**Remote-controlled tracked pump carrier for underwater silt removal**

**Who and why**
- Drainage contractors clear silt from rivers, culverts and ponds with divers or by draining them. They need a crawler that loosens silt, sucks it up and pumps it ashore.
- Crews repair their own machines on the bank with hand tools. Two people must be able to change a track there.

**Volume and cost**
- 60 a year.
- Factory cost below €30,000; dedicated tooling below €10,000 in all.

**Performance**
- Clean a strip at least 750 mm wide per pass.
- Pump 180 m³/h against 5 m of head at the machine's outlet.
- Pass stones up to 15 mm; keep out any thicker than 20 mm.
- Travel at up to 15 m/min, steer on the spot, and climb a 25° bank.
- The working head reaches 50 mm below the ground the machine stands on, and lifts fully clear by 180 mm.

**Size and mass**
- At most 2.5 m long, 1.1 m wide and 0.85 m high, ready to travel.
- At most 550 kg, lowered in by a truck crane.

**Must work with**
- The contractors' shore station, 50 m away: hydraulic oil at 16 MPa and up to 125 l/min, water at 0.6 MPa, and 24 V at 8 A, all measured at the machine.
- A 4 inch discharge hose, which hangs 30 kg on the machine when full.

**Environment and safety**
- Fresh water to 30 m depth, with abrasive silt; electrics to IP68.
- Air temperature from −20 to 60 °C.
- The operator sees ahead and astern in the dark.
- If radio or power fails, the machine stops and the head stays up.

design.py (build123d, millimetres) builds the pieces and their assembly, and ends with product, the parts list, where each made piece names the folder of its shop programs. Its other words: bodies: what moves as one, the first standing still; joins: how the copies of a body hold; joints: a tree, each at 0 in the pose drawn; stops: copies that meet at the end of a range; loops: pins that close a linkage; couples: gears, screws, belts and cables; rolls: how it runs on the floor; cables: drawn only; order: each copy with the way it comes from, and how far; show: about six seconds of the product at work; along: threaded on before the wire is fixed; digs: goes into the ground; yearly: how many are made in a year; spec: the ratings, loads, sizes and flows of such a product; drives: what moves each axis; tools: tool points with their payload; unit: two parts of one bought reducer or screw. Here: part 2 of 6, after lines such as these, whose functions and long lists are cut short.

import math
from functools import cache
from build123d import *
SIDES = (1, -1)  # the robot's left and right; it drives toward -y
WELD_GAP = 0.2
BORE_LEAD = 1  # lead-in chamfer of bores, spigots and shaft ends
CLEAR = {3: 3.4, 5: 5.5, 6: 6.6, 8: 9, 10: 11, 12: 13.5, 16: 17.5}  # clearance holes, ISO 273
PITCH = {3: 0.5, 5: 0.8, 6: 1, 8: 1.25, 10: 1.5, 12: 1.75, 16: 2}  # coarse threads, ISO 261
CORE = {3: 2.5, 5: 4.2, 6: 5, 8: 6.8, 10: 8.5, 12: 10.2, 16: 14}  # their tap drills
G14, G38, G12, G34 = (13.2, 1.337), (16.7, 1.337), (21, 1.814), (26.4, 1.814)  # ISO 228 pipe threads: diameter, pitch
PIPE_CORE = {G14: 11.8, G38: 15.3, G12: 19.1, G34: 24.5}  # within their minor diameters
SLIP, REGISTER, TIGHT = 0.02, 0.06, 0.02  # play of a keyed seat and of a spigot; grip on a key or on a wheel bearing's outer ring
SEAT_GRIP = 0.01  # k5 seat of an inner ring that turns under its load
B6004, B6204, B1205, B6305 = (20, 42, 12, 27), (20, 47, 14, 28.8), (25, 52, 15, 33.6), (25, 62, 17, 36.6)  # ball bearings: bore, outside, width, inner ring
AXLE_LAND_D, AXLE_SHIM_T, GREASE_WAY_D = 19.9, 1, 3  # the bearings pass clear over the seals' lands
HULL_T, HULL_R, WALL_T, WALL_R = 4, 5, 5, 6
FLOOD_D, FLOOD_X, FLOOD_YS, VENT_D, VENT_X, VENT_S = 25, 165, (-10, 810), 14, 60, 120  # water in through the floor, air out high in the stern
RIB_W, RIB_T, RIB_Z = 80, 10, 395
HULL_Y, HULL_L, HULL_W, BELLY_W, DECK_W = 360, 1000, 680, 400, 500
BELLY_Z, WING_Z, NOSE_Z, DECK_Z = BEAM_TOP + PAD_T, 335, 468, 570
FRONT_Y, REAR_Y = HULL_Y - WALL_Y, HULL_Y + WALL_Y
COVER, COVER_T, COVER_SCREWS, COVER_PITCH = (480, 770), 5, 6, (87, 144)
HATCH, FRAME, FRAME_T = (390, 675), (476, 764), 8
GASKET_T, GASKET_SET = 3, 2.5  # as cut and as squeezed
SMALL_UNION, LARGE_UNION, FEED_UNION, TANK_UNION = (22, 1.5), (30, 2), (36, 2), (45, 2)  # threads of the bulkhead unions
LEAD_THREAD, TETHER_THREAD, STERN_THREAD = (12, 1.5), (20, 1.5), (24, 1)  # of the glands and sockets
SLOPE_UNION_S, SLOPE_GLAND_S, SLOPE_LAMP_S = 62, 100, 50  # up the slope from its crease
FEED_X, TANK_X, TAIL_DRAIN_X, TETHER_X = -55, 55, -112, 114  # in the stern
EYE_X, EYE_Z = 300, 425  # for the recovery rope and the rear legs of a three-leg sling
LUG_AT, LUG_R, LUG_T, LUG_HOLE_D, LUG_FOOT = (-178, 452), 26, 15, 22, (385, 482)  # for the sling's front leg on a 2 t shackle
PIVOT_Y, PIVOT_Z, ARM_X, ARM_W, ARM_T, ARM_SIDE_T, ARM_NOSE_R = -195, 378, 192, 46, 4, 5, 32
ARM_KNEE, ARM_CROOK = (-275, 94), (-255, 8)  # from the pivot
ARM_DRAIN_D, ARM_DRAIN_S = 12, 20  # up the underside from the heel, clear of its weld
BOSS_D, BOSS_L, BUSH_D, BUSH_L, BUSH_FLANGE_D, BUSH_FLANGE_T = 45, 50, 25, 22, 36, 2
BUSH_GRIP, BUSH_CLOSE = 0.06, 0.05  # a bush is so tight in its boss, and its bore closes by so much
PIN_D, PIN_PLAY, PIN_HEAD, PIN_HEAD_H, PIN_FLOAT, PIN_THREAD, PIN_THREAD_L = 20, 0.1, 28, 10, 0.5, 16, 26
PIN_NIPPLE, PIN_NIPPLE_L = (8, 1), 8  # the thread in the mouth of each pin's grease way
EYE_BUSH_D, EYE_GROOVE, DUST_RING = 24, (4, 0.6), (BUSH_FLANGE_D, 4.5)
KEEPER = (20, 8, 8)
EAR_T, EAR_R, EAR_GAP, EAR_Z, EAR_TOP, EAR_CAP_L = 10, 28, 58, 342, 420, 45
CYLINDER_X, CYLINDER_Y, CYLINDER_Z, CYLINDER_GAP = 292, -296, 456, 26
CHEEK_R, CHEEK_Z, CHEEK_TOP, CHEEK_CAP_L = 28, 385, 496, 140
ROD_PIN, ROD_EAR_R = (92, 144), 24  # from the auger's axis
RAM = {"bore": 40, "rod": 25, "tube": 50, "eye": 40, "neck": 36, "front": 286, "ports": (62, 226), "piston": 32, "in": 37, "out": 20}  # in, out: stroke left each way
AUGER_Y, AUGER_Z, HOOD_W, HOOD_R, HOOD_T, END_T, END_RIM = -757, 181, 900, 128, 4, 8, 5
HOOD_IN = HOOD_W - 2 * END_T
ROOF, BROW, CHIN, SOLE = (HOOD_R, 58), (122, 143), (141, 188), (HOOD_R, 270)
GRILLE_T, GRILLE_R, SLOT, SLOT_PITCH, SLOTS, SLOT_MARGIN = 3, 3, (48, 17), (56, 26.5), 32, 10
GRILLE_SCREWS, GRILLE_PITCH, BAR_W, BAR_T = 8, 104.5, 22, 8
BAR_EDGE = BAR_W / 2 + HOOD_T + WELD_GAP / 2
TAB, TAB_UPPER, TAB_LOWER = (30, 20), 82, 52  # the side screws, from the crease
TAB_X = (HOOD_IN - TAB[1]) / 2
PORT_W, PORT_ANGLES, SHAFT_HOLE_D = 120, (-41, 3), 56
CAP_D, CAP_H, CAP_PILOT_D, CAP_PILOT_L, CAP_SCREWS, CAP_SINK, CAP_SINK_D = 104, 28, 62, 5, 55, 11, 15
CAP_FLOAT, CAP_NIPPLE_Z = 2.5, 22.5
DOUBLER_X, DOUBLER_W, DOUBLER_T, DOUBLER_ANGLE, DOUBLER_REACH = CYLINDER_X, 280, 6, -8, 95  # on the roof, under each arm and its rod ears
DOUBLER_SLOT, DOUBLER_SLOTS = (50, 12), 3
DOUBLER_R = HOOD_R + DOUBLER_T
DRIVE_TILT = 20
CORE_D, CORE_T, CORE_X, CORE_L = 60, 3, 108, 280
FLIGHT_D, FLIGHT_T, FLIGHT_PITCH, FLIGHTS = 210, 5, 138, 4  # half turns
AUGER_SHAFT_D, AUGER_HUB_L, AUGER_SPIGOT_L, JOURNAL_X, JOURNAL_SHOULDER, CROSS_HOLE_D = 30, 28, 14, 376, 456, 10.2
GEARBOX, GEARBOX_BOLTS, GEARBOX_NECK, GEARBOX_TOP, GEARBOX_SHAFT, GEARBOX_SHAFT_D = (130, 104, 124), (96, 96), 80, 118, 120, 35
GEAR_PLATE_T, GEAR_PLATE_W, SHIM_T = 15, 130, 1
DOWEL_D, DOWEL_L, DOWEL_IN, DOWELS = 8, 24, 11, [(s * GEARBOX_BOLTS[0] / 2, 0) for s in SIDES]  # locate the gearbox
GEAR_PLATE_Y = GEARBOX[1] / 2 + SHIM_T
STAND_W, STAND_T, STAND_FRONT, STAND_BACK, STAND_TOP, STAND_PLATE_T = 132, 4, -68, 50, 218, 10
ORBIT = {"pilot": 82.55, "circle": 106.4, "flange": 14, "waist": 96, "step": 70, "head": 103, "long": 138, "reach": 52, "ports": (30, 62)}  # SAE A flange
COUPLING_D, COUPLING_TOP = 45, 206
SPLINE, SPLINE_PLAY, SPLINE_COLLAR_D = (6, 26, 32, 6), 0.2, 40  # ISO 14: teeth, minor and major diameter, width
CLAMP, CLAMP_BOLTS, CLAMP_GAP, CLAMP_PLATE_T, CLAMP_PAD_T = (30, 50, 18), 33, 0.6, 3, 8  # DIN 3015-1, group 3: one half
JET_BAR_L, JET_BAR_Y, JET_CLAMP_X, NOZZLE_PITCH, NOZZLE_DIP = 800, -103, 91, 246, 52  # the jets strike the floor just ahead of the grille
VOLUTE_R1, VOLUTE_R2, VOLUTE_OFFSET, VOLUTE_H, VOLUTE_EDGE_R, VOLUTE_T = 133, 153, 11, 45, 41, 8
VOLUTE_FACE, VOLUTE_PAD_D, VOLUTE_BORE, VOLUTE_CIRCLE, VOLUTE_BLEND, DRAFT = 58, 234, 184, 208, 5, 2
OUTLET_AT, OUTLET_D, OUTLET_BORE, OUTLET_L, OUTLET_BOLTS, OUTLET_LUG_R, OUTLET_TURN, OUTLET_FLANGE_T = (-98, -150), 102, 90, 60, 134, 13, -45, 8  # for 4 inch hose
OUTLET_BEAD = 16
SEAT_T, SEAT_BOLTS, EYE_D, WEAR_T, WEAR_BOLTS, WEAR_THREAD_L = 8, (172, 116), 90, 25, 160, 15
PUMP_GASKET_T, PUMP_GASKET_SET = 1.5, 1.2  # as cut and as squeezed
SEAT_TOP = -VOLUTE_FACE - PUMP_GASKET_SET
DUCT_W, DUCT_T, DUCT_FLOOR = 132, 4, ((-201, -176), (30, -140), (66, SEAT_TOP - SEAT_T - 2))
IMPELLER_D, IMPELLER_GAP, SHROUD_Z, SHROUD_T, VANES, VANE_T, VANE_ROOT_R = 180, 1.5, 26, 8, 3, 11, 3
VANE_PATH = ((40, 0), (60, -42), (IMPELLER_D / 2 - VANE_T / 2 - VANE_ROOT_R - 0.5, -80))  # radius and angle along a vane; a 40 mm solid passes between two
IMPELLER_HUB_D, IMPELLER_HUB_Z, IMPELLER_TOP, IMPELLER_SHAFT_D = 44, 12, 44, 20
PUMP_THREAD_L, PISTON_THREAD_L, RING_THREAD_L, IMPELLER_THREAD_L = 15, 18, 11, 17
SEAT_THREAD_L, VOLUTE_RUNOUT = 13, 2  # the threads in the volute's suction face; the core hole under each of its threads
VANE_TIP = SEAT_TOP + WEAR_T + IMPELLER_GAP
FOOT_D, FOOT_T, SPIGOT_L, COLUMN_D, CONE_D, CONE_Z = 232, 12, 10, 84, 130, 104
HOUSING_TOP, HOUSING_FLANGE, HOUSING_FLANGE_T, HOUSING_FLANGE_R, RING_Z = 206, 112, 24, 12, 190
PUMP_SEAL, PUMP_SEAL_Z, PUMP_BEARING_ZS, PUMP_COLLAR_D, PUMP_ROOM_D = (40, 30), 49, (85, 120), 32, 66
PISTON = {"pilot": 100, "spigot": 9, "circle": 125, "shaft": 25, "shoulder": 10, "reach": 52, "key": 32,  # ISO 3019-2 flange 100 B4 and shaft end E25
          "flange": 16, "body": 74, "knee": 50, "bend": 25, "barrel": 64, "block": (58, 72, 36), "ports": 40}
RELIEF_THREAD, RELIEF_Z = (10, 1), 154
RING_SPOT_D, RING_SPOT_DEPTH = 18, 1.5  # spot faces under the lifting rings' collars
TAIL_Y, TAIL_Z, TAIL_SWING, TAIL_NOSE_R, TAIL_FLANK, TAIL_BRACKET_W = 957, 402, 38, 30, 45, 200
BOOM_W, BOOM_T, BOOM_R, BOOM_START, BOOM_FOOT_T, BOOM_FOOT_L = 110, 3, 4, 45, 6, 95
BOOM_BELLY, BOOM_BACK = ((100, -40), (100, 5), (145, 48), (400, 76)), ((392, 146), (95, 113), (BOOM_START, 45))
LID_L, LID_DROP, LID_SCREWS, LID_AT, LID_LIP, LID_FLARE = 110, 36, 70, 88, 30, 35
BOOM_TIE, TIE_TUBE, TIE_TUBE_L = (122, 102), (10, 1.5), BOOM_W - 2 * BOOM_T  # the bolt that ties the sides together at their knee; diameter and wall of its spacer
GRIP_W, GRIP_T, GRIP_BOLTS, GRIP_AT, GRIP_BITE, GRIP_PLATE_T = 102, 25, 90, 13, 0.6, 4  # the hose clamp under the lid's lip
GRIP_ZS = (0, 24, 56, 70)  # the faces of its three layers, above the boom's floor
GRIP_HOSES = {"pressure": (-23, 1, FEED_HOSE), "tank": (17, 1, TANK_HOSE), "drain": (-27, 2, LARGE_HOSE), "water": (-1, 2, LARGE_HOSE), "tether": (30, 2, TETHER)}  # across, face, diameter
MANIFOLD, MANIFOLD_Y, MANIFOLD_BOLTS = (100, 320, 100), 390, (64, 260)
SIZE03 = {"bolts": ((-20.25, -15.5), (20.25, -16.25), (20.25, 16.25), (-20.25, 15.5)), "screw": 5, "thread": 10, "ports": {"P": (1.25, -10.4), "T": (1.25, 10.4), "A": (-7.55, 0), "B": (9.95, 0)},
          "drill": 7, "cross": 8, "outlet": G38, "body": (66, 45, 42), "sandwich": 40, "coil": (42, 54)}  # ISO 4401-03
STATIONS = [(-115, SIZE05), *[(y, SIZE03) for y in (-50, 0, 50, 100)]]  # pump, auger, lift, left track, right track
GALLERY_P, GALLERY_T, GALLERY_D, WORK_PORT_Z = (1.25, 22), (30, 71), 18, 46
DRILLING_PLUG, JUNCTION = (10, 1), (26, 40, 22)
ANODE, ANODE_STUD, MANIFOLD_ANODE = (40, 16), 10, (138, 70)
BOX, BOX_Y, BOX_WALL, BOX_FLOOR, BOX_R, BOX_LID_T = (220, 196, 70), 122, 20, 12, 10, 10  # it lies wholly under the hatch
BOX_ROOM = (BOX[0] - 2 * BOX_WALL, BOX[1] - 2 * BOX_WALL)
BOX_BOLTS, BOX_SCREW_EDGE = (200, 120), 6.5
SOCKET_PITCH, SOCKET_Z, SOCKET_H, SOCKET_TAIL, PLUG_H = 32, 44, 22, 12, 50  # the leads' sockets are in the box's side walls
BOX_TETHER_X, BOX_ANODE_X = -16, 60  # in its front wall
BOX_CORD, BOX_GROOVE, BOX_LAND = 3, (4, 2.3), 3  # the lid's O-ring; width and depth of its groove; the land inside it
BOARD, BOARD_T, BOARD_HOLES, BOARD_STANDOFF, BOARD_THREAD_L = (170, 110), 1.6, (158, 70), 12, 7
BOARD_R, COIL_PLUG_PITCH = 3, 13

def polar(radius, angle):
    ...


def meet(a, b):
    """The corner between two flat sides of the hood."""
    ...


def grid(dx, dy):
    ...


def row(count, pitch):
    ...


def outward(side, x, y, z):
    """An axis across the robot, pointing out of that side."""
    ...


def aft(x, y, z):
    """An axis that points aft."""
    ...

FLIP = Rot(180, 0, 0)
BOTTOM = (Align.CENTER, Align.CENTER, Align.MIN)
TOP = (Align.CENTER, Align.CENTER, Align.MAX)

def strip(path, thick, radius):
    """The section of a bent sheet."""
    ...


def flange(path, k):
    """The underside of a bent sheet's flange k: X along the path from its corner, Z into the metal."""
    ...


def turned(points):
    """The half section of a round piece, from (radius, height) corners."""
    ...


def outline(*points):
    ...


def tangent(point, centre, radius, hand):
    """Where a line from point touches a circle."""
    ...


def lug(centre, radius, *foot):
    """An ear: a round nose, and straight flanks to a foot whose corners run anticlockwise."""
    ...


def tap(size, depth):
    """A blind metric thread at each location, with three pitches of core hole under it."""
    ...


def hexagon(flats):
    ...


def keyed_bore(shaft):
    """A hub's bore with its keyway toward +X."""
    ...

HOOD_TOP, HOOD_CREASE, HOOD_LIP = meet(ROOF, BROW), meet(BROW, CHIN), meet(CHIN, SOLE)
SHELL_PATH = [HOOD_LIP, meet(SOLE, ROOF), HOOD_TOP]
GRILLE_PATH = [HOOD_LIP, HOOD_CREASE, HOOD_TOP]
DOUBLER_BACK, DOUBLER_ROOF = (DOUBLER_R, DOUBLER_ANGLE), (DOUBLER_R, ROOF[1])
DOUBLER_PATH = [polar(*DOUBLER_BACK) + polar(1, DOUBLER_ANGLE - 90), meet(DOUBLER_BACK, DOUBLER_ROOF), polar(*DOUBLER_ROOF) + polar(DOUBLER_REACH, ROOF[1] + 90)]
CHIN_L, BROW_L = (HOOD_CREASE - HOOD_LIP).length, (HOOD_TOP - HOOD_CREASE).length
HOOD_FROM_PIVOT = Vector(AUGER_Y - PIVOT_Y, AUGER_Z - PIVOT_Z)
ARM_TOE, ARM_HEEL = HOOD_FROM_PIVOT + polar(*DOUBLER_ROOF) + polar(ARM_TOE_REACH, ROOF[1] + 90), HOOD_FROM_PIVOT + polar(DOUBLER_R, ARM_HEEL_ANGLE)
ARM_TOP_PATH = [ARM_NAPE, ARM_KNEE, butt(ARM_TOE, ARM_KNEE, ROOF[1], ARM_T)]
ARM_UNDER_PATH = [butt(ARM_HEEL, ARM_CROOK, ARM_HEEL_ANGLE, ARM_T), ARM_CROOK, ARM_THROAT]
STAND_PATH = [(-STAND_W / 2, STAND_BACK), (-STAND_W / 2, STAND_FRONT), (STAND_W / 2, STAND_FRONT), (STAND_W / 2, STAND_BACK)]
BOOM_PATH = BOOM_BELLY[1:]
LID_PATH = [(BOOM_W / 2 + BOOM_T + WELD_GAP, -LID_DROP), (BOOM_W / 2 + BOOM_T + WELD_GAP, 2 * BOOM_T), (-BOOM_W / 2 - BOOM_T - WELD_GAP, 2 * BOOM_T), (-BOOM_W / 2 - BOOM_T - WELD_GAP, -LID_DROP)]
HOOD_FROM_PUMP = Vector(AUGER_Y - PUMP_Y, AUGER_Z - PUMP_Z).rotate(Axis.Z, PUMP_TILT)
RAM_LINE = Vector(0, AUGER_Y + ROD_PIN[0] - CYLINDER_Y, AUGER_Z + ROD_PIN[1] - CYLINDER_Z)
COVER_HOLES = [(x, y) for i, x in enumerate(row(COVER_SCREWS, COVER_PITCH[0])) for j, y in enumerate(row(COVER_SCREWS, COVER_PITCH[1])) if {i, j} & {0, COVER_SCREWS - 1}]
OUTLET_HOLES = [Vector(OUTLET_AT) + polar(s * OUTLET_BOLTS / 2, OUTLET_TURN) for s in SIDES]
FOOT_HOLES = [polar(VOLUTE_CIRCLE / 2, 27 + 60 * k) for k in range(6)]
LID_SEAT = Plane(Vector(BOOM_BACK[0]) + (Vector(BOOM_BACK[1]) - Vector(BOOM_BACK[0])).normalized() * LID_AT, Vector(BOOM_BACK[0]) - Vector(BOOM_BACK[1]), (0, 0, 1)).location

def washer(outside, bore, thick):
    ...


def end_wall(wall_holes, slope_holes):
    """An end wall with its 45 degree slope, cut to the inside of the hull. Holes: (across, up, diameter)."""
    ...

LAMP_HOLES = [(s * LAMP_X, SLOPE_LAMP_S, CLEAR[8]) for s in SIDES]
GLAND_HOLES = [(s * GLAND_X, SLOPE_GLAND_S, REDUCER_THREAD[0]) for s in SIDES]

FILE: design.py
def make_rear_wall():
    lines = ((FEED_X, FEED_UNION), (TANK_X, TANK_UNION), (TAIL_DRAIN_X, LARGE_UNION), (TETHER_X, STERN_THREAD))
    return end_wall([(s * EYE_X, EYE_Z, CLEAR[12]) for s in SIDES], LAMP_HOLES + GLAND_HOLES + [(-x, SLOPE_UNION_S, d + 0.5) for x, (d, _) in lines] + [(s * VENT_X, VENT_S, VENT_D) for s in SIDES])


def make_wall_rib():
    """Backs the front wall where the arms push and the cylinders pull, and carries both to the hull's sides."""
    with BuildPart() as rib:
        Box(HULL_W - 2 * HULL_T, RIB_W, RIB_T)
    return rib.part


def hatch_plate(size, thick, hole, opening):
    with BuildPart() as plate:
        with BuildSketch():
            RectangleRounded(*size, 5)
            if opening:
                RectangleRounded(*HATCH, 25, mode=Mode.SUBTRACT)
            with Locations(*COVER_HOLES):
                Circle(hole / 2, mode=Mode.SUBTRACT)
        extrude(amount=thick)
    return plate.part


def make_hatch_frame():
    return hatch_plate(FRAME, FRAME_T, 8, True)  # M8


def make_cover_gasket():
    """Keeps out the silt that settles on the deck."""
    return hatch_plate(COVER, GASKET_T, CLEAR[8], True)


def make_deck_cover():
    return hatch_plate(COVER, COVER_T, CLEAR[8], False)


def make_arm_ear():
    with BuildPart() as ear:
        extrude(lug((0, 0), EAR_R, (FRONT_Y - PIVOT_Y, EAR_Z - PIVOT_Z), (FRONT_Y - PIVOT_Y, EAR_TOP - PIVOT_Z), (FRONT_Y - PIVOT_Y - EAR_CAP_L, EAR_TOP - PIVOT_Z)), EAR_T / 2, both=True)
        Hole(PIN_D / 2)
    return ear.part


def make_ear_cap():
    with BuildPart() as cap:
        Box(EAR_GAP + 2 * EAR_T, EAR_CAP_L, HULL_T, align=BOTTOM)
    return cap.part


CHEEK_PEAK = Vector(FRONT_Y + CHEEK_TOP - NOSE_Z - CYLINDER_Y, CHEEK_TOP - CYLINDER_Z)
CHEEK_BROW = tangent(CHEEK_PEAK, (0, 0), CHEEK_R, 1)


def make_cheek():
    with BuildPart() as cheek:
        extrude(lug((0, 0), CHEEK_R, (FRONT_Y - CYLINDER_Y, CHEEK_Z - CYLINDER_Z), (FRONT_Y - CYLINDER_Y, NOSE_Z - CYLINDER_Z), CHEEK_PEAK), EAR_T / 2, both=True)
        Hole(PIN_D / 2)
    return cheek.part


def make_lifting_lug():
    """It spans from the wall's rib to its crease, and carries five sixths of the flooded robot."""
    (y, z), (low, high) = LUG_AT, LUG_FOOT
    with BuildPart() as plate:
        extrude(lug((0, 0), LUG_R, (FRONT_Y - y, low - z), (FRONT_Y - y, NOSE_Z - z), (FRONT_Y + high - NOSE_Z - y, high - z)), LUG_T / 2, both=True)
        Hole(LUG_HOLE_D / 2)
    return plate.part


def make_cheek_cap():
    with BuildPart() as cap:
        Box(CHEEK_CAP_L, CYLINDER_GAP + 2 * EAR_T, HULL_T, align=(Align.MIN, Align.CENTER, Align.MIN))
    return cap.part


def make_clamp_pad():
    with BuildPart() as pad:
        with BuildSketch():
            RectangleRounded(CLAMP[0], CLAMP[1] + 4, 3)
        extrude(amount=CLAMP_PAD_T)
        with Locations(*[(0, y) for y in row(2, CLAMP_BOLTS)]):
            Hole(3)  # M6
    return pad.part


def drilled(drillings):
    """What drills and taps take out. Each drilling: mouth, way in, diameter, depth, and its thread (diameter, pitch, depth) or None."""
    return [Solid.make_cylinder(d / 2, depth, Plane(mouth, z_dir=way)) for mouth, way, core, deep, thread in drillings for d, depth in [(core, deep)] + ([thread[::2]] if thread else [])]


BOX_SCREWS = [(x, y) for x in row(3, BOX[0] / 2 - BOX_SCREW_EDGE) for y in row(3, BOX[1] / 2 - BOX_SCREW_EDGE) if x or y]
BOX_RACE = [size + 2 * BOX_LAND + BOX_GROOVE[0] for size in (*BOX_ROOM, 2 * BOX_R)]  # the groove's middle: length, width, twice its corners' radius
SOCKET_YS = row(5, SOCKET_PITCH)
LEAD_SOCKETS = [(1, SOCKET_YS[-1])] + [(-1, y) for y in SOCKET_YS[:-1]] + [(1, y) for y in SOCKET_YS[-2::-1]]  # side and place: five valves, four lamps


def box_drillings():
    """The sockets' holes pass the walls; all screws and the anode's stud stop in blind holes."""
    sockets = [((s * BOX[0] / 2, y, SOCKET_Z), (-s, 0, 0), LEAD_THREAD) for s, y in LEAD_SOCKETS] + [((BOX_TETHER_X, -BOX[1] / 2, SOCKET_Z), (0, 1, 0), TETHER_THREAD)]
    return ([(mouth, way, d - pitch, BOX_WALL + 3, (d, pitch, SOCKET_TAIL + 2)) for mouth, way, (d, pitch) in sockets]
            + [((x, y, BOX[2]), (0, 0, -1), CORE[6], 15, (6, PITCH[6], 12)) for x, y in BOX_SCREWS]
            + [((x, y, 0), (0, 0, 1), CORE[8], 22, (8, PITCH[8], 17)) for x, y in grid(*BOX_BOLTS)]
            + [((BOX_ANODE_X, -BOX[1] / 2, BOX[2] / 2), (0, 1, 0), CORE[8], 15, (8, PITCH[8], ANODE_STUD + 2))])


def make_electronics_box():
    """The one dry room: 12 mm floor and 20 mm walls for 30 m of water."""
    with BuildPart() as case:
        Box(*BOX, align=BOTTOM)
        with BuildSketch(Plane.XY.offset(BOX_FLOOR)):
            RectangleRounded(*BOX_ROOM, BOX_R)
        extrude(amount=BOX[2], mode=Mode.SUBTRACT)
        with BuildSketch(Plane.XY.offset(BOX[2])):
            for grow, mode in ((BOX_GROOVE[0], Mode.ADD), (-BOX_GROOVE[0], Mode.SUBTRACT)):
                RectangleRounded(BOX_RACE[0] + grow, BOX_RACE[1] + grow, (BOX_RACE[2] + grow) / 2, mode=mode)
        extrude(amount=-BOX_GROOVE[1], mode=Mode.SUBTRACT)
        add(drilled(box_drillings()), mode=Mode.SUBTRACT)
        with Locations(*[(x, y, BOX_FLOOR) for x, y in grid(*BOARD_HOLES)]):
            tap(3, BOARD_THREAD_L)
    return case.part


def make_box_lid():
    """No lead is fastened to it, so it lifts right off for the plugs and the fuse."""
    with BuildPart() as lid:
        with BuildSketch():
            RectangleRounded(*BOX[:2], 2)
        extrude(amount=BOX_LID_T)
        with Locations(*BOX_SCREWS):
            Hole(CLEAR[6] / 2)
    return lid.part


def make_box_o_ring():
    """Bought: a round O-ring, as it lies in the box's groove."""
    with BuildPart() as ring:
        with BuildSketch(mode=Mode.PRIVATE) as race:
            RectangleRounded(BOX_RACE[0], BOX_RACE[1], BOX_RACE[2] / 2)
        path = race.sketch.wire()
        with BuildSketch(Plane(path @ 0, z_dir=path % 0)):
            Circle(BOX_CORD / 2)
        sweep(path=path)
    return ring.part


def make_driver_board():
    with BuildPart() as board:
        with BuildSketch():
            RectangleRounded(*BOARD, BOARD_R)
        extrude(amount=BOARD_T)
        with Locations(*grid(*BOARD_HOLES)):
            Hole(1.6)
    return board.part


def manifold_drillings():
    """Two galleries, and for each valve its four ports, two outlets and four threads; the small valves have a plugged way to the tank gallery."""
    (w, l, h), found = MANIFOLD, []
    for x, z in (GALLERY_P, GALLERY_T):
        for s in SIDES:
            found += [((x, s * l / 2, z), (0, -s, 0), GALLERY_D, l / 2 + 3, None)]
            found += [((x, s * l / 2, z), (0, -s, 0), PIPE_CORE[G34], 21, (*G34, 16))]
    for y, size in STATIONS:
        ports, screw, outlet = size["ports"], size["screw"], size["outlet"]
        for name, (px, py) in ports.items():
            floor = {"P": GALLERY_P[1], "T": GALLERY_T[1] - 3}.get(name, WORK_PORT_Z - 3)
            found += [((px, y + py, h), (0, 0, -1), size["drill"], h - floor, None)]
        for s, (px, py) in ((-1, ports["A"]), (1, ports["B"])):
            found += [((s * w / 2, y + py, WORK_PORT_Z), (-s, 0, 0), size["cross"], w / 2 - abs(px) + 3, None)]
            found += [((s * w / 2, y + py, WORK_PORT_Z), (-s, 0, 0), PIPE_CORE[outlet], 18, (*outlet, 14))]
        if size is SIZE03:
            mouth = (w / 2, y + ports["T"][1], GALLERY_T[1])
            found += [(mouth, (-1, 0, 0), size["drill"], w / 2 + 1, None), (mouth, (-1, 0, 0), DRILLING_PLUG[0] - DRILLING_PLUG[1], 18, (*DRILLING_PLUG, 11))]
        found += [((x, y + dy, h), (0, 0, -1), CORE[screw], size["thread"] + 3, (screw, PITCH[screw], size["thread"])) for x, dy in size["bolts"]]
    found += [((-w / 2, *MANIFOLD_ANODE), (1, 0, 0), CORE[8], 15, (8, PITCH[8], ANODE_STUD + 2))]
    return found + [((x, y, 0), (0, 0, 1), CORE[8], 22, (8, PITCH[8], 17)) for x, y in grid(*MANIFOLD_BOLTS)]


def make_manifold():
    with BuildPart() as block:
        Box(*MANIFOLD, align=BOTTOM)
        add(drilled(manifold_drillings()), mode=Mode.SUBTRACT)
    return block.part


# ---- Tail boom ----

def make_tail_bracket():
    with BuildPart() as plate:
        reach = TAIL_Y - REAR_Y
        knee = meet((TAIL_NOSE_R, 90 - TAIL_FLANK), (TAIL_BRACKET_W / 2, 0))
        extrude(lug((0, 0), TAIL_NOSE_R, (-knee.X, knee.Y), (-knee.X, -reach), (knee.X, -reach), knee), EAR_T / 2, both=True)
        Hole(PIN_D / 2)
    return plate.part


def make_boom_foot():
    with BuildPart() as foot:
        half = BOOM_W / 2 - BOOM_T
        extrude(lug((0, 0), TAIL_NOSE_R, (BOOM_START, -half), (BOOM_FOOT_L, -half), (BOOM_FOOT_L, half), (BOOM_START, half)), BOOM_FOOT_T / 2, both=True)
        Hole(BOSS_D / 2 + WELD_GAP)
    return foot.part


BOOM_SIDE_HOLES = [Vector(BOOM_TIE), *[(LID_SEAT * Pos(u, -LID_DROP / 2 - 4)).position for u in row(2, LID_SCREWS)]]


def make_boom_side():
    with BuildPart() as side:
        with BuildSketch() as face:
            add(outline((BOOM_START, BOOM_BELLY[0][1]), *BOOM_BELLY, *BOOM_BACK))
            fillet(face.vertices().filter_by(lambda v: v.X > BOOM_START), 8)
            with Locations(*BOOM_SIDE_HOLES):
                Circle(CLEAR[6] / 2, mode=Mode.SUBTRACT)
        extrude(amount=BOOM_T / 2, both=True)
    return side.part


GRIP_SEAT = flange(BOOM_PATH, 1).location * Pos((Vector(BOOM_PATH[2]) - Vector(BOOM_PATH[1])).length - GRIP_AT, 0)  # on the floor's underside; X points to the mouth


def make_boom_floor():
    with BuildPart() as floor:
        extrude(strip(BOOM_PATH, BOOM_T, BOOM_R), BOOM_W / 2 - BOOM_T, both=True)
        with BuildSketch(GRIP_SEAT):
            with Locations(*[(0, y) for y in row(2, GRIP_BOLTS)]):
                Circle(CLEAR[6] / 2)
        extrude(amount=BOOM_T, mode=Mode.SUBTRACT)
    return floor.part


def hose_grip(k):
    """A layer of the clamp that takes the drag of hoses and tether off their fittings."""
    low, high = GRIP_ZS[k:k + 2]
    with BuildPart() as layer:
        with BuildSketch():
            with Locations((0, low)):
                Rectangle(GRIP_W, high - low, align=(Align.CENTER, Align.MIN))
            for across, face, d in GRIP_HOSES.values():
                with Locations((across, GRIP_ZS[face])):
                    Circle((d - GRIP_BITE) / 2, mode=Mode.SUBTRACT)
        extrude(amount=GRIP_T / 2, both=True)
        with Locations(*[aft(x, high, 0) for x in row(2, GRIP_BOLTS)]):
            Hole(CLEAR[6] / 2)
    return layer.part


def make_lower_hose_grip():
    return hose_grip(0)


def make_middle_hose_grip():
    return hose_grip(1)


def make_upper_hose_grip():
    return hose_grip(2)


def make_grip_plate():
    """It spreads the squeeze of the two screws over all five lines."""
    with BuildPart() as plate:
        Box(GRIP_W, GRIP_T, GRIP_PLATE_T, align=BOTTOM)
        with Locations(*[(x, 0) for x in row(2, GRIP_BOLTS)]):
            Hole(CLEAR[6] / 2)
    return plate.part


def make_boom_spacer():
    return washer(TIE_TUBE[0], TIE_TUBE[0] - 2 * TIE_TUBE[1], TIE_TUBE_L)


def make_lid_lip():
    with BuildPart() as lip:
        Box(LID_LIP, BOOM_W - 2 * BOOM_T, BOOM_T, align=(Align.MIN, Align.CENTER, Align.MAX))
        fillet(lip.edges().filter_by(Axis.Z).group_by(Axis.X)[-1], 5)
    return lip.part


def make_boom_lid():
    with BuildPart() as lid:
        extrude(strip(LID_PATH, BOOM_T, BOOM_T), LID_L / 2, both=True)
        with Locations(*[outward(1, 0, -LID_DROP / 2 - 4, z) for z in row(2, LID_SCREWS)]):
            Cylinder(CLEAR[6] / 2, 2 * BOOM_W, mode=Mode.SUBTRACT)
        with Locations(*[flange(LID_PATH, 1).location * Pos(LID_PATH[0][0], z) for z in row(2, 50)]):
            Box(20, 8, 3 * BOOM_T, mode=Mode.SUBTRACT)  # for a strap
    return lid.part


# ---- Arms and cylinders ----

def hood_section(proud=0):
    """The hood's outside, seen from its end; or what stands proud of its shell by so much."""
    roof, sole = (HOOD_R + proud, ROOF[1]), (HOOD_R + proud, SOLE[1])
    with BuildSketch() as shape:
        with BuildLine():
            Polyline(polar(*roof), meet(roof, BROW), HOOD_CREASE, meet(CHIN, sole), polar(*sole))
            ThreePointArc(polar(*sole), polar(HOOD_R + proud, 0), polar(*roof))
        make_face()
        fillet(shape.vertices().sort_by(Axis.X)[0], GRILLE_R)
    return shape.sketch


def make_arm_side():
    with BuildPart() as side:
        with BuildSketch() as face:
            add(lug((0, 0), ARM_NOSE_R, ARM_KNEE, ARM_TOE, HOOD_FROM_PIVOT, ARM_HEEL, ARM_CROOK))
            with Locations(HOOD_FROM_PIVOT):
                add(hood_section(DOUBLER_T), mode=Mode.SUBTRACT)
            fillet(face.vertices().group_by(Axis.Y)[-1], 5 * ARM_T + ARM_T)
        extrude(amount=ARM_SIDE_T / 2, both=True)
        Hole(BOSS_D / 2 + WELD_GAP)
    return side.part


def make_arm_top():
    with BuildPart() as top:
        extrude(strip(ARM_TOP_PATH, ARM_T, HULL_R), ARM_W / 2 - ARM_SIDE_T, both=True)
    return top.part


def make_arm_underside():
    """The arm floods through its open nose, and drains by the hole at its heel."""
    with BuildPart() as under:
        extrude(strip(ARM_UNDER_PATH, ARM_T, HULL_R), ARM_W / 2 - ARM_SIDE_T, both=True)
        with BuildSketch(flange(ARM_UNDER_PATH, 0)):
            with Locations((ARM_DRAIN_S, 0)):
                Circle(ARM_DRAIN_D / 2)
        extrude(amount=ARM_T, mode=Mode.SUBTRACT)
    return under.part


def make_pivot_boss():
    with BuildPart() as boss:
        Cylinder(BOSS_D / 2, BOSS_L)
        Hole(BUSH_D / 2)
        chamfer(boss.edges().filter_by(GeomType.CIRCLE), 0.5)
    return boss.part


def make_pivot_bush():
    with BuildPart() as bush:
        bore, seat = (PIN_D + BUSH_CLOSE) / 2, (BUSH_D + BUSH_GRIP) / 2
        revolve(turned([(bore, -BUSH_L), (seat - 0.5, -BUSH_L), (seat, 1 - BUSH_L), (seat, 0), (BUSH_FLANGE_D / 2, 0), (BUSH_FLANGE_D / 2, BUSH_FLANGE_T), (bore + 0.5, BUSH_FLANGE_T), (bore, BUSH_FLANGE_T - 0.5)]), Axis.Z)
    return bush.part


PIVOT_GRIP, RAM_GRIP = EAR_GAP + 2 * EAR_T, CYLINDER_GAP + 2 * EAR_T
PIVOT_WAY, RAM_WAY = Pos(0, 0, -PIVOT_GRIP - PIN_FLOAT - PIN_THREAD_L) * FLIP, Pos(0, 0, PIN_HEAD_H)  # a grease way opens at the end that the gun can reach


def pin_drillings(grip, mouth):
    """The grease way: along the axis to the middle of the shank, and out through one side."""
    (d, pitch), z = PIN_NIPPLE, mouth.position.Z
    return [((0, 0, z), (0, 0, -math.copysign(1, z)), d - pitch, abs(z + grip / 2) + GREASE_WAY_D, (d, pitch, PIN_NIPPLE_L)), ((0, -PIN_D / 2, -grip / 2), (0, 1, 0), GREASE_WAY_D, PIN_D / 2, None)]


def pin(grip, mouth):
    """A hexagon-headed pin. Its M16 lock nut clamps the washer against its shoulder, so the ears are not drawn together."""
    with BuildPart() as bolt:
        r, end, t = (PIN_D - PIN_PLAY) / 2, -grip - PIN_FLOAT, PIN_THREAD / 2
        tip = end - PIN_THREAD_L
        revolve(turned([(0, 0), (r, 0), (r, end + 0.4), (r - 0.4, end), (t, end), (t, tip + 1.5), (t - 1.5, tip), (0, tip)]), Axis.Z)
        extrude(hexagon(PIN_HEAD), PIN_HEAD_H)
        add(drilled(pin_drillings(grip, mouth)), mode=Mode.SUBTRACT)
        _, _, way, depth, _ = pin_drillings(grip, mouth)[0]
        with Locations(mouth * Pos(0, 0, -depth)):
            Cone(0, way / 2, 0.3 * way, align=TOP, mode=Mode.SUBTRACT)  # the drill's point
    return bolt.part


def make_pivot_pin():
    return pin(PIVOT_GRIP, PIVOT_WAY)


def make_cylinder_pin():
    return pin(RAM_GRIP, RAM_WAY)


def make_pin_keeper():
    """A block beside a pin's head, which keeps the pin from turning."""
    with BuildPart() as keeper:
        Box(*KEEPER, align=BOTTOM)
    return keeper.part


def make_rod_ear():
    with BuildPart() as ear:
        with BuildSketch():
            add(lug(ROD_PIN, ROD_EAR_R, polar(*DOUBLER_ROOF) + polar(85, ROOF[1] + 90), (0, 0), polar(DOUBLER_R, 22)))
            add(hood_section(DOUBLER_T), mode=Mode.SUBTRACT)
        extrude(amount=EAR_T / 2, both=True)
        with Locations(ROD_PIN):
            Hole(PIN_D / 2)
    return ear.part


RAM_PISTON_X = 130
RAM_PORT_Z, RAM_EYE_W = RAM["tube"] / 2 + 12, CYLINDER_GAP - 1


def ram_eye(x, way):
    with BuildPart() as eye:
        with BuildSketch(Plane.XZ):
            with Locations((x, 0)):
                Circle(RAM["eye"] / 2)
                with Locations((way * RAM["neck"] / 2, 0)):
                    Rectangle(RAM["neck"], RAM["rod"] + 2)
                Circle(EYE_BUSH_D / 2, mode=Mode.SUBTRACT)
        extrude(amount=RAM_EYE_W / 2, both=True)
    return eye.part


def make_eye_bush():
    """Bought: a bronze bush with a lip seal in each end; its groove takes the grease from the pin's cross hole."""
    with BuildPart() as bush:
        Cylinder((EYE_BUSH_D + BUSH_GRIP) / 2, RAM_EYE_W)
        Hole((PIN_D + BUSH_CLOSE) / 2)
        chamfer(bush.edges().filter_by(GeomType.CIRCLE), 0.5)
        Cylinder(PIN_D / 2 + EYE_GROOVE[1], EYE_GROOVE[0], mode=Mode.SUBTRACT)
    return bush.part


def make_cylinder_barrel():
    """Bought: double-acting cylinder; spacers inside set the stroke, whose ends stop the lift at -10 and 25 degrees."""
    r, gland = RAM["tube"] / 2, RAM["front"] - 6
    back, front = RAM_PISTON_X - RAM["in"], RAM_PISTON_X + RAM["piston"] + RAM["out"]
    with BuildPart() as barrel:
        revolve(turned([(0, RAM["neck"]), (r - 3, RAM["neck"]), (r, RAM["neck"] + 3), (r, gland), (r + 1, gland + 1), (r + 1, RAM["front"] - 1), (r - 1, RAM["front"]),
                        (RAM["rod"] / 2 + 0.05, RAM["front"]), (RAM["rod"] / 2 + 0.05, front),
                        (RAM["bore"] / 2, front), (RAM["bore"] / 2, back), (0, back)]).rotate(Axis.Y, 90), Axis.X)
        add(ram_eye(0, 1))
        with Locations(*[(x, 0, RAM_PORT_Z) for x in RAM["ports"]]):
            Cylinder(12, 18, align=TOP)
            Hole(G14[0] / 2, 13)
    return barrel.part

def make_cylinder_rod():
    with BuildPart() as rod:
        end = RAM_LINE.length - RAM["neck"] + 2
        revolve(turned([(0, RAM_PISTON_X), (RAM["bore"] / 2 - 0.05, RAM_PISTON_X), (RAM["bore"] / 2 - 0.05, RAM_PISTON_X + RAM["piston"]), (RAM["rod"] / 2, RAM_PISTON_X + RAM["piston"]),
                        (RAM["rod"] / 2, end - 2), (RAM["rod"] / 2 - 2, end), (0, end)]).rotate(Axis.Y, 90), Axis.X)
        add(ram_eye(RAM_LINE.length, -1))
    return rod.part


# ---- Hood, grille and auger ----

def make_hood_shell():
    with BuildPart() as shell:
        extrude(strip(SHELL_PATH, HOOD_T, HOOD_R - HOOD_T), HOOD_IN / 2, both=True)
        extrude(outline((0, 0), *[polar(2 * HOOD_R, a) for a in PORT_ANGLES]), PORT_W / 2, both=True, mode=Mode.SUBTRACT)
        with Locations(Plane(polar(HOOD_R / math.cos(math.radians(90 - DRIVE_TILT - ROOF[1])), 90 - DRIVE_TILT), z_dir=polar(1, ROOF[1]))):
            Cylinder(SHAFT_HOLE_D / 2, 3 * HOOD_T, mode=Mode.SUBTRACT)
    return shell.part


def make_hood_doubler():
    """It carries the cylinder's pull across to the arm; welded all round and in its slots. Inside, the smooth shell clears the flights by more than the grille passes."""
    with BuildPart() as doubler:
        extrude(strip(DOUBLER_PATH, DOUBLER_T, HOOD_R), DOUBLER_W / 2, both=True)
        with BuildSketch(flange(DOUBLER_PATH, 1)):
            with Locations(*[((DOUBLER_PATH[2] - DOUBLER_PATH[1]).length - DOUBLER_REACH / 2, x) for x in row(DOUBLER_SLOTS, DOUBLER_X - ARM_X)]):
                SlotOverall(*DOUBLER_SLOT)
        extrude(amount=DOUBLER_T, mode=Mode.SUBTRACT)
    return doubler.part


def make_hood_end():
    """Its rim stands proud of the roof and the back, and is flush with the sole."""
    with BuildPart() as end:
        extrude(hood_section(END_RIM), END_T / 2, both=True)
        split(bisect_by=Plane((0, -HOOD_R, 0), z_dir=(0, 1, 0)))
        Hole(CAP_PILOT_D / 2)
        with Locations(*grid(CAP_SCREWS, CAP_SCREWS)):
            Hole(4)  # M8
    return end.part


CHIN_SCREWS = [(BAR_EDGE, x) for x in row(GRILLE_SCREWS, GRILLE_PITCH)] + [(CHIN_L - TAB_LOWER, s * TAB_X) for s in SIDES]
BROW_SCREWS = [(BROW_L - BAR_EDGE, x) for x in row(GRILLE_SCREWS, GRILLE_PITCH)] + [(TAB_UPPER, s * TAB_X) for s in SIDES]


def make_grille():
    with BuildPart() as grille:
        extrude(strip(GRILLE_PATH, GRILLE_T, GRILLE_R), HOOD_W / 2, both=True)
        first = SLOT_MARGIN + SLOT[0] / 2
        for k, rows, screws in ((0, [CHIN_L - first - n * SLOT_PITCH[0] for n in range(2)], CHIN_SCREWS), (1, [first + n * SLOT_PITCH[0] for n in range(3)], BROW_SCREWS)):
            with BuildSketch(flange(GRILLE_PATH, k)):
                with Locations(*[(u, x) for u in rows for x in row(SLOTS, SLOT_PITCH[1])]):
                    Rectangle(*SLOT)
                with Locations(*screws):
                    Circle(CLEAR[8] / 2)
            extrude(amount=GRILLE_T, mode=Mode.SUBTRACT)
    return grille.part


def make_grille_bar():
    with BuildPart() as bar:
        Box(BAR_W, HOOD_IN, BAR_T, align=TOP)
        with Locations(*[(0, x) for x in row(GRILLE_SCREWS, GRILLE_PITCH)]):
            Hole(4)  # M8
    return bar.part


def make_grille_tab():
    with BuildPart() as tab:
        Box(*TAB, BAR_T, align=TOP)
        Hole(4)  # M8
    return tab.part


CAP_SEAT = JOURNAL_SHOULDER - HOOD_W / 2 + B1205[2] + CAP_FLOAT  # the bearing floats in the cap; the gearbox locates the auger
CAP_NIPPLE = outward(1, CAP_D / 2, 0, CAP_NIPPLE_Z)
CAP_GREASE_L = (CAP_D - B1205[1]) / 2 + 6


def make_auger_cap():
    with BuildPart() as cap:
        r, p, b = CAP_D / 2, (CAP_PILOT_D - REGISTER) / 2, B1205[1] / 2
        revolve(turned([(b + 0.5, -CAP_PILOT_L), (p - 1, -CAP_PILOT_L), (p, 1 - CAP_PILOT_L), (p, 0), (r, 0), (r, CAP_H - 2), (r - 2, CAP_H), (0, CAP_H), (0, CAP_SEAT + 1), (b - 4, CAP_SEAT + 1), (b - 4, CAP_SEAT),
                        (b, CAP_SEAT), (b, 0.5 - CAP_PILOT_L)]), Axis.Z)
        with Locations(*[(x, y, CAP_H) for x, y in grid(CAP_SCREWS, CAP_SCREWS)]):
            CounterBoreHole(CLEAR[8] / 2, CAP_SINK_D / 2, CAP_SINK)
        with Locations(CAP_NIPPLE):
            tap(6, 8)
            Hole(GREASE_WAY_D / 2, CAP_GREASE_L)
    return cap.part


def make_auger_core():
    with BuildPart() as core:
        Cylinder(CORE_D / 2, CORE_L, align=BOTTOM)
        Hole(CORE_D / 2 - CORE_T)
    return core.part


def auger_hub(bore):
    with BuildPart() as hub:
        b, r, p = bore / 2, CORE_D / 2, CORE_D / 2 - CORE_T - WELD_GAP
        revolve(turned([(b, -AUGER_SPIGOT_L), (p - 1, -AUGER_SPIGOT_L), (p, 1 - AUGER_SPIGOT_L), (p, 0), (r, 0), (r, AUGER_HUB_L - 1), (r - 1, AUGER_HUB_L), (b + 1, AUGER_HUB_L), (b, AUGER_HUB_L - 1)]), Axis.Z)
        with Locations(outward(1, 0, 0, AUGER_HUB_L / 2)):
            Cylinder(CROSS_HOLE_D / 2, 2 * CORE_D, mode=Mode.SUBTRACT)
    return hub.part


def make_auger_hub():
    return auger_hub(AUGER_SHAFT_D)


def make_auger_drive_hub():
    """Its spline takes the torque, with 60 MPa on the flanks at a stall, and has the play to let the half auger lean toward its self-aligning bearing."""
    with BuildPart() as hub:
        add(auger_hub(SPLINE[1]))
        extrude(splined(), AUGER_HUB_L, both=True, mode=Mode.SUBTRACT)
    return hub.part


JOURNAL_BOLT_X = CORE_X + CORE_L + AUGER_HUB_L / 2


def make_auger_journal():
    with BuildPart() as journal:
        r, b, end, start = (AUGER_SHAFT_D - REGISTER) / 2, (B1205[0] + SEAT_GRIP) / 2, B1205[2], JOURNAL_X - JOURNAL_SHOULDER
        revolve(turned([(0, start), (r - 1, start), (r, start + 1), (r, 0), (b, 0), (b, end - 1), (b - 1, end), (0, end)]), Axis.Z)
        with Locations(outward(1, 0, 0, JOURNAL_BOLT_X - JOURNAL_SHOULDER)):
            Cylinder(CROSS_HOLE_D / 2, 2 * CORE_D, mode=Mode.SUBTRACT)
    return journal.part


def helicoid(hand, lift, inner, outer, angle):
    """A face of a flight: the screw surface, moved by lift along its normal."""
    rise = FLIGHT_PITCH / (2 * math.pi)

    def point(r, a):
        lean = math.atan2(rise, r)
        spot = polar(r, a) - polar(lift * math.sin(lean), a + 90)
        return Vector(spot.X * hand, spot.Y, rise * math.radians(a - 90) + lift * math.cos(lean))

    return Face.make_surface_from_array_of_points([[point(inner + (outer - inner) * i / 8, 90 + angle * (j / 18 - 0.5)) for i in range(9)] for j in range(19)], tol=0.005)


def flight(hand):
    """Half a turn of flight, pressed from a ring sector."""
    with BuildPart() as blade:
        thicken(helicoid(hand, 0, CORE_D / 2 + WELD_GAP / 2, FLIGHT_D / 2, 190), FLIGHT_T / 2, both=True)
        split(bisect_by=Plane((0, WELD_GAP, 0), z_dir=(0, 1, 0)))
    return blade.part


def make_right_hand_flight():
    return flight(1)


def make_left_hand_flight():
    return flight(-1)


def make_gearbox_plate():
    with BuildPart() as plate:
        Box(GEAR_PLATE_W, 2 * math.floor(math.sqrt((HOOD_R - HOOD_T) ** 2 - (GEAR_PLATE_Y + GEAR_PLATE_T) ** 2) * 10) / 10, GEAR_PLATE_T, align=BOTTOM)
        with Locations(*grid(*GEARBOX_BOLTS)):
            Hole(5)  # M10
        with Locations(*DOWELS):
            Hole(DOWEL_D / 2)
    return plate.part


def make_gearbox_shim():
    """Its thickness is picked to a gauge in the motor's register; the dowels place the gearbox in the other two ways."""
    with BuildPart() as shim:
        with BuildSketch():
            RectangleRounded(GEARBOX[0] - 4, GEARBOX[2] - 4, 10)
        extrude(amount=SHIM_T)
        with Locations(*grid(*GEARBOX_BOLTS)):
            Hole(CLEAR[10] / 2)
        with Locations(*DOWELS):
            Hole(CLEAR[8] / 2)
    return shim.part


def make_gearbox():
    """Bought: sealed bevel gearbox with a through output shaft along X and its input along Z."""
    with BuildPart() as case:
        Box(*GEARBOX)
        fillet(case.edges().filter_by(Axis.Y), 12)
        Cylinder(34, GEARBOX[0] + 24, rotation=(0, 90, 0))
        Cylinder(30, GEARBOX_NECK, align=BOTTOM)
        Box(72, 80, 84, mode=Mode.SUBTRACT)
        Cylinder(GEARBOX_SHAFT_D / 2 + 0.05, 2 * GEARBOX[0], rotation=(0, 90, 0), mode=Mode.SUBTRACT)
        Cylinder(15.05, GEARBOX_TOP, align=BOTTOM, mode=Mode.SUBTRACT)
        with Locations(*[aft(x, 0, z) for x, z in grid(*GEARBOX_BOLTS)]):
            Cylinder(CLEAR[10] / 2, GEARBOX[1], mode=Mode.SUBTRACT)
        with Locations(*[aft(x, GEARBOX[1] / 2, z) for x, z in DOWELS]):
            Hole((DOWEL_D + REGISTER) / 2, DOWEL_L - DOWEL_IN)
    return case.part


def make_gearbox_output():
    """Both ends are splined. The cross bolts only keep the hubs on: their holes have more play than the splines."""
    with BuildPart() as shaft:
        r, shoulder = GEARBOX_SHAFT_D / 2, CORE_X - AUGER_HUB_L
        extrude(splined(SPLINE_PLAY), GEARBOX_SHAFT, both=True)
        chamfer(shaft.edges().group_by(Axis.Z)[0] + shaft.edges().group_by(Axis.Z)[-1], BORE_LEAD)
        revolve(turned([(0, -shoulder), (r, -shoulder), (r, -35.9), (22, -35.9), (22, -32), (r, -32), (r, 20), (19.5, 20), (33.5, 34), (33.5, 35.9), (r, 35.9), (r, shoulder), (0, shoulder)]), Axis.Z)
        with Locations(*[outward(1, 0, 0, s * (CORE_X - AUGER_HUB_L / 2)) for s in SIDES]):
            Cylinder(CLEAR[10] / 2, 2 * CORE_D, mode=Mode.SUBTRACT)
    return shaft.part


COUPLING_Z = GEARBOX_NECK + 2


def splined(play=0):
    """The section of the straight-sided spline; the shafts are smaller by play."""
    teeth, minor, major, width = SPLINE
    with BuildSketch() as shape:
        with PolarLocations(0, teeth):
            Rectangle(major, width - play, align=(Align.MIN, Align.CENTER))
        Circle(major / 2 - play, mode=Mode.INTERSECT)
        Circle(minor / 2 - play)
    return shape.sketch


def make_gearbox_input():
    with BuildPart() as shaft:
        collar = SPLINE_COLLAR_D / 2
        revolve(turned([(0, 25), (24, 25), (30, 31), (30, 41.9), (15, 41.9), (15, GEARBOX_NECK + 0.5), (collar, GEARBOX_NECK + 0.5), (collar, COUPLING_Z), (0, COUPLING_Z)]), Axis.Z)
        with BuildSketch(Plane.XY.offset(COUPLING_Z)):
            add(splined(SPLINE_PLAY))
        extrude(amount=GEARBOX_TOP - COUPLING_Z)
        chamfer(shaft.edges().group_by(Axis.Z)[-1], BORE_LEAD)
    return shaft.part


def make_auger_coupling():
    """It floats on both splines between their collars, and so takes 0.4 of offset between motor and gearbox."""
    with BuildPart() as sleeve:
        Cylinder(COUPLING_D / 2, COUPLING_TOP - COUPLING_Z, align=BOTTOM)
        Hole(SPLINE[1] / 2)
        chamfer(sleeve.edges().filter_by(GeomType.CIRCLE), 0.5)
        extrude(splined(), COUPLING_TOP - COUPLING_Z, mode=Mode.SUBTRACT)
    return sleeve.part


def make_motor_stand():
    with BuildPart() as stand:
        extrude(strip(STAND_PATH, STAND_T, HULL_R), STAND_TOP - STAND_PLATE_T)
        clear = STAND_FRONT + HULL_R + STAND_T  # the front and its bends end square, on the roof
        lean = math.radians(90 - DRIVE_TILT - ROOF[1])
        sole = (HOOD_R - STAND_FRONT * math.sin(lean)) / math.cos(lean)
        with BuildSketch(Plane.YZ):
            add(hood_section(), rotation=DRIVE_TILT)
            add(outline((STAND_FRONT - 1, 0), (clear, 0), (clear, sole), (STAND_FRONT - 1, sole)))
        extrude(amount=STAND_W, both=True, mode=Mode.SUBTRACT)
    return stand.part


ORBIT_HOLES = [polar(ORBIT["circle"] / 2, 45 + 90 * k) for k in range(4)]
BAR_CLAMP_HOLES = [(x, JET_BAR_Y + y) for x, y in grid(2 * JET_CLAMP_X, CLAMP_BOLTS)]


def make_stand_plate():
    with BuildPart() as plate:
        wing, tip = JET_CLAMP_X - CLAMP[0] / 2, JET_BAR_Y - CLAMP[1] / 2
        half = [(0, STAND_FRONT - 2), (wing - 4, STAND_FRONT - 2), (wing, STAND_FRONT - 6), (wing, tip), (wing + CLAMP[0], tip), (wing + CLAMP[0], STAND_FRONT + 10), (STAND_W / 2 + 2, -20), (STAND_W / 2 + 2, STAND_BACK + 8), (0, STAND_BACK + 8)]
        with BuildSketch() as face:
            add(outline(*half[1:-1], *[(-x, y) for x, y in half[-2:0:-1]]))
            fillet(face.vertices(), 4)
        extrude(amount=-STAND_PLATE_T, dir=(0, 0, 1))
        Hole(ORBIT["pilot"] / 2)
        with Locations(*ORBIT_HOLES):
            Hole(5)  # M10
        with Locations(*BAR_CLAMP_HOLES):
            Hole(CLEAR[6] / 2)
    return plate.part


ORBIT_PORTS = [Plane((ORBIT["waist"] / 2 + 4, y, z), (0, 0.5, 1), (1, 0, 0)).location for y, z in zip((14, -14), ORBIT["ports"])]


def make_auger_motor():
    """Bought: orbital motor; its flange's face is z = 0."""
    m = ORBIT
    with BuildPart() as case:
        w, h, pilot = m["waist"] / 2, m["head"] / 2, (m["pilot"] - REGISTER) / 2
        revolve(turned([(0, -6), (pilot, -6), (pilot, 0), (w, 0), (w, m["step"]), (h - 1, m["step"]), (h, m["step"] + 1),
                        *[p for z in (m["step"] + 12, m["long"] - 18) for p in ((h, z - 0.7), (h - 0.7, z), (h, z + 0.7))], (h, m["long"] - 3), (h - 3, m["long"]), (0, m["long"])]), Axis.Z)
        with Locations(*[(p.X, p.Y, m["flange"]) for p in ORBIT_HOLES]):
            Cylinder(16, 40, align=BOTTOM, mode=Mode.SUBTRACT)
        with BuildSketch():
            RectangleRounded(102, 102, 13)
        extrude(amount=m["flange"])
        with Locations((w / 2 + 2, 0, sum(m["ports"]) / 2)):
            Box(w + 4, 50, 60)
        with BuildSketch(Plane.XY.offset(m["long"])):
            with PolarLocations(40, 7, 12):
                RegularPolygon(8.5, 6)
            RegularPolygon(10, 6)
        extrude(amount=9)
        with Locations(*[(p.X, p.Y, m["flange"]) for p in ORBIT_HOLES]):
            Hole(CLEAR[10] / 2, m["flange"])
        with Locations((0, 0, -6)):
            Cylinder(15.05, 80, align=BOTTOM, mode=Mode.SUBTRACT)
        with Locations((0, 0, 35)):
            Cylinder(21.05, 40.2, mode=Mode.SUBTRACT)
        with Locations(*ORBIT_PORTS):
            Hole(G38[0] / 2, 14)
    return case.part


def make_auger_motor_shaft():
    with BuildPart() as shaft:
        collar, shoulder = SPLINE_COLLAR_D / 2, COUPLING_TOP + 1 - STAND_TOP
        revolve(turned([(0, shoulder), (collar, shoulder), (collar, shoulder + 4), (15, shoulder + 4), (15, 15), (21, 15), (21, 55), (15, 55), (15, 70), (0, 70)]), Axis.Z)
        with BuildSketch(Plane.XY.offset(shoulder)):
            add(splined(SPLINE_PLAY))
        extrude(amount=-ORBIT["reach"] - shoulder)
        chamfer(shaft.edges().group_by(Axis.Z)[0], BORE_LEAD)
    return shaft.part


# ---- Slurry pump ----

def make_duct_side():
    with BuildPart() as side:
        under = SEAT_TOP - SEAT_T
        with BuildSketch():
            add(outline(HOOD_FROM_PUMP, (DUCT_FLOOR[0][0] - 6, DUCT_FLOOR[0][1] - 3), (DUCT_FLOOR[1][0] + 2, DUCT_FLOOR[1][1] - 2), (DUCT_FLOOR[2][0] + 3, under), (HOOD_FROM_PUMP.X, under)))
            with Locations(HOOD_FROM_PUMP):
                Circle(HOOD_R, mode=Mode.SUBTRACT)
        extrude(amount=DUCT_T / 2, both=True)
    return side.part


def make_duct_floor():
    with BuildPart() as floor:
        extrude(strip(DUCT_FLOOR, DUCT_T, HULL_R), DUCT_W / 2 - DUCT_T, both=True)
    return floor.part


def make_pump_seat():
    with BuildPart() as seat:
        reach = -HOOD_FROM_PUMP.X - math.sqrt(HOOD_R**2 - (SEAT_TOP - SEAT_T - HOOD_FROM_PUMP.Y) ** 2)
        with BuildSketch():
            Circle(VOLUTE_PAD_D / 2 + 1)
            add(outline((-DUCT_W / 2 - 30, -reach), (DUCT_W / 2 + 30, -reach), (DUCT_W / 2 + 30, 0), (-DUCT_W / 2 - 30, 0)))
        extrude(amount=-SEAT_T)
        Hole(EYE_D / 2)
        with Locations(*grid(*SEAT_BOLTS), *[(x, 0) for x in row(2, WEAR_BOLTS)]):
            Hole(CLEAR[8] / 2)
    return seat.part


def make_seat_gasket():
    with BuildPart() as gasket:
        add(washer(VOLUTE_PAD_D, VOLUTE_BORE + 1, PUMP_GASKET_T))
        with Locations(*grid(*SEAT_BOLTS)):
            Hole(CLEAR[8] / 2)
    return gasket.part


def make_wear_plate():
    with BuildPart() as plate:
        add(washer(VOLUTE_BORE - 0.6, EYE_D, WEAR_T))
        with Locations(*[Pos(x, 0) * FLIP for x in row(2, WEAR_BOLTS)]):
            tap(8, WEAR_THREAD_L)
    return plate.part


def volute_body(inset):
    """The spiral casing and its discharge lobe: the outside, or with an inset the room within."""
    (x, y), big, small = OUTLET_AT, VOLUTE_R2 - inset, VOLUTE_R1 - inset
    lobe, centre = big + x, VOLUTE_OFFSET + VOLUTE_R1 - VOLUTE_R2
    with BuildPart() as body:
        with BuildSketch(Plane.XY.offset(inset - VOLUTE_H)) as plan:
            tongue = (x + lobe, VOLUTE_OFFSET - math.sqrt(small**2 - (x + lobe) ** 2))
            with BuildLine():
                ThreePointArc(tongue, (small, VOLUTE_OFFSET), (0, VOLUTE_OFFSET + small))
                CenterArc((0, centre), big, 90, 90)
                Line((-big, centre), (-big, y))
                CenterArc((x, y), lobe, 180, 180)
                Line((x + lobe, y), tongue)
            make_face()
            fillet(plan.vertices().sort_by_distance(tongue)[0], 10 + inset)
        extrude(amount=2 * (VOLUTE_H - inset), dir=(0, 0, 1))
        fillet(body.edges().group_by(Axis.Z)[0] + body.edges().group_by(Axis.Z)[-1], VOLUTE_EDGE_R - inset)
    return body.part


def boss(diameter, height):
    """A round cast boss that stands on the parting, with its draft; the diameter is that at the volute's machined face."""
    slope = math.tan(math.radians(DRAFT))
    with BuildPart() as cone:
        Cone(diameter / 2 + VOLUTE_FACE * slope, diameter / 2 - (height - VOLUTE_FACE) * slope, height, align=BOTTOM)
    return cone.part


def outlet_oval(radius, nose):
    """A two-bolt flange: flanks that touch the round middle and both noses."""
    angle = math.degrees(math.acos((radius - nose) / (OUTLET_BOLTS / 2)))
    heel, toe = polar(radius, angle), Vector(OUTLET_BOLTS / 2, 0) + polar(nose, angle)
    with BuildSketch() as oval:
        with BuildLine():
            for s in SIDES:
                Line((s * heel.X, -s * heel.Y), (s * toe.X, -s * toe.Y))
                ThreePointArc((s * toe.X, -s * toe.Y), (s * (OUTLET_BOLTS / 2 + nose), 0), toe * s)
                Line(toe * s, heel * s)
                ThreePointArc(heel * s, (0, s * radius), (-s * heel.X, s * heel.Y))
        make_face()
    return oval.sketch


@cache
def volute_outside(stock=0):
    with BuildPart() as outside:
        add(volute_body(0))
        with Locations(Pos(), FLIP):
            add(boss(VOLUTE_PAD_D, VOLUTE_FACE + stock))
        fillet(outside.edges().filter_by(lambda e: all(abs(math.hypot(p.X, p.Y) - VOLUTE_PAD_D / 2 - 1) < 1.3 and 5 < abs(p.Z) < VOLUTE_H + 1 for p in e.positions([0, 0.3, 0.5, 1]))), VOLUTE_BLEND)
        with BuildSketch(Location(OUTLET_AT, OUTLET_TURN)):
            add(outlet_oval(OUTLET_D / 2 + 3, OUTLET_LUG_R + 3))
        extrude(amount=VOLUTE_FACE + stock, taper=DRAFT)
    return outside.part


def volute_room(beyond=1):
    """The cored passage, with the outlet's throat rising past the machined face."""
    with BuildPart() as room:
        add(volute_body(VOLUTE_T))
        with Locations(OUTLET_AT):
            add(boss(OUTLET_BORE - 4, VOLUTE_FACE + beyond))
    return room.part


def volute_tap(depth):
    """An M8 thread at each location, in a short flat-bottomed hole that leaves a wall to the slurry."""
    Hole(8 / 2, depth)
    Hole(CORE[8] / 2, depth + VOLUTE_RUNOUT)


def make_volute():
    with BuildPart() as volute:
        add(volute_outside())
        add(volute_room(), mode=Mode.SUBTRACT)
        Hole(VOLUTE_BORE / 2)
        with Locations((0, 0, VOLUTE_FACE)):
            Cone(VOLUTE_BORE / 2, VOLUTE_BORE / 2 + BORE_LEAD, BORE_LEAD, align=TOP, mode=Mode.SUBTRACT)
            with Locations(*FOOT_HOLES, *OUTLET_HOLES):
                volute_tap(PUMP_THREAD_L)
        with Locations(*[Pos(x, y, -VOLUTE_FACE) * FLIP for x, y in grid(*SEAT_BOLTS)]):
            volute_tap(SEAT_THREAD_L)
    return volute.part


def outlet_plate(thick, bore):
    with BuildPart() as plate:
        extrude(outlet_oval(OUTLET_D / 2 + 7, OUTLET_LUG_R), thick)
        Hole(bore / 2)
        with Locations(*[(x, 0) for x in row(2, OUTLET_BOLTS)]):
            Hole(CLEAR[8] / 2)
    return plate.part


def make_outlet_flange():
    return outlet_plate(OUTLET_FLANGE_T, OUTLET_BORE + 6 + 2 * WELD_GAP)


def make_outlet_gasket():
    return outlet_plate(PUMP_GASKET_T, OUTLET_BORE - 2)


def make_outlet_spigot():
    with BuildPart() as spigot:
        b, r = OUTLET_BORE / 2, OUTLET_D / 2
        revolve(turned([(b, 1 - OUTLET_FLANGE_T), (b + 3, 1 - OUTLET_FLANGE_T), (b + 3, 0), (r, 0), (r, OUTLET_L - OUTLET_BEAD), (r + 2, OUTLET_L - OUTLET_BEAD + 2), (r + 2, OUTLET_L - 3), (r, OUTLET_L), (b + 1, OUTLET_L), (b, OUTLET_L - 1)]), Axis.Z)
    return spigot.part


def impeller_body(stock=0):
    """Back shroud, hub and swept-back vanes; the casting has stock on its rim, back, hub ends and vane tips."""
    r, hub, back = IMPELLER_D / 2 + stock, IMPELLER_HUB_D / 2, SHROUD_Z + SHROUD_T + stock
    with BuildPart() as body:
        revolve(turned([(0, IMPELLER_HUB_Z - stock), (hub - 1 - stock / 10, IMPELLER_HUB_Z - stock), (hub, SHROUD_Z - 4), (hub + 4, SHROUD_Z), (r, SHROUD_Z), (r - stock / 6, back),
                        (hub + stock, back), (hub + stock * 0.8, IMPELLER_TOP + stock), (0, IMPELLER_TOP + stock)]), Axis.Z)
        with BuildSketch(Plane.XY.offset(SHROUD_Z)):
            with PolarLocations(0, VANES):
                SlotArc(ThreePointArc(*[polar(*at) for at in VANE_PATH]), VANE_T)
        extrude(amount=VANE_TIP - SHROUD_Z - stock, dir=(0, 0, 1), taper=DRAFT)
        fillet(body.edges().filter_by(lambda e: all(abs((e @ t).Z - SHROUD_Z) < 0.01 for t in (0, 0.5, 1)) and hub + 5 < math.hypot((e @ 0.5).X, (e @ 0.5).Y) < r - 1), VANE_ROOT_R)
    return body.part


def make_impeller():
    with BuildPart() as impeller:
        add(impeller_body())
        extrude(keyed_bore(IMPELLER_SHAFT_D), IMPELLER_TOP, mode=Mode.SUBTRACT)
    return impeller.part


def make_impeller_washer():
    return washer(36, CLEAR[8], 5)


PISTON_HOLES = [polar(PISTON["circle"] / 2, 90 * k) for k in range(4)]
RING_SEATS = [Plane(polar(HOUSING_FLANGE / 2 - RING_SPOT_DEPTH, a) + Vector(0, 0, RING_Z), x_dir, polar(1, a)).location for a, x_dir in ((-45, (0, 0, -1)), (135, polar(1, 225)))]
RELIEF_SEAT, RELIEF_L = Plane(polar(COLUMN_D / 2, 45) + Vector(0, 0, RELIEF_Z), z_dir=polar(1, 45)).location, (COLUMN_D - PUMP_ROOM_D) / 2 + 1
O_RING, O_GROOVE = (178, 3), (179.2, 4.15, VOLUTE_FACE - 7)  # the groove's diameter, width and lower side
PILOT_RING, PILOT_GROOVE = (PISTON["pilot"], 2), (PISTON["pilot"] + 3, 2.7, -5)  # round the pilots of motor and adapter, which keeps the bearings dry
HOUSING_LOW = VOLUTE_FACE - SPIGOT_L
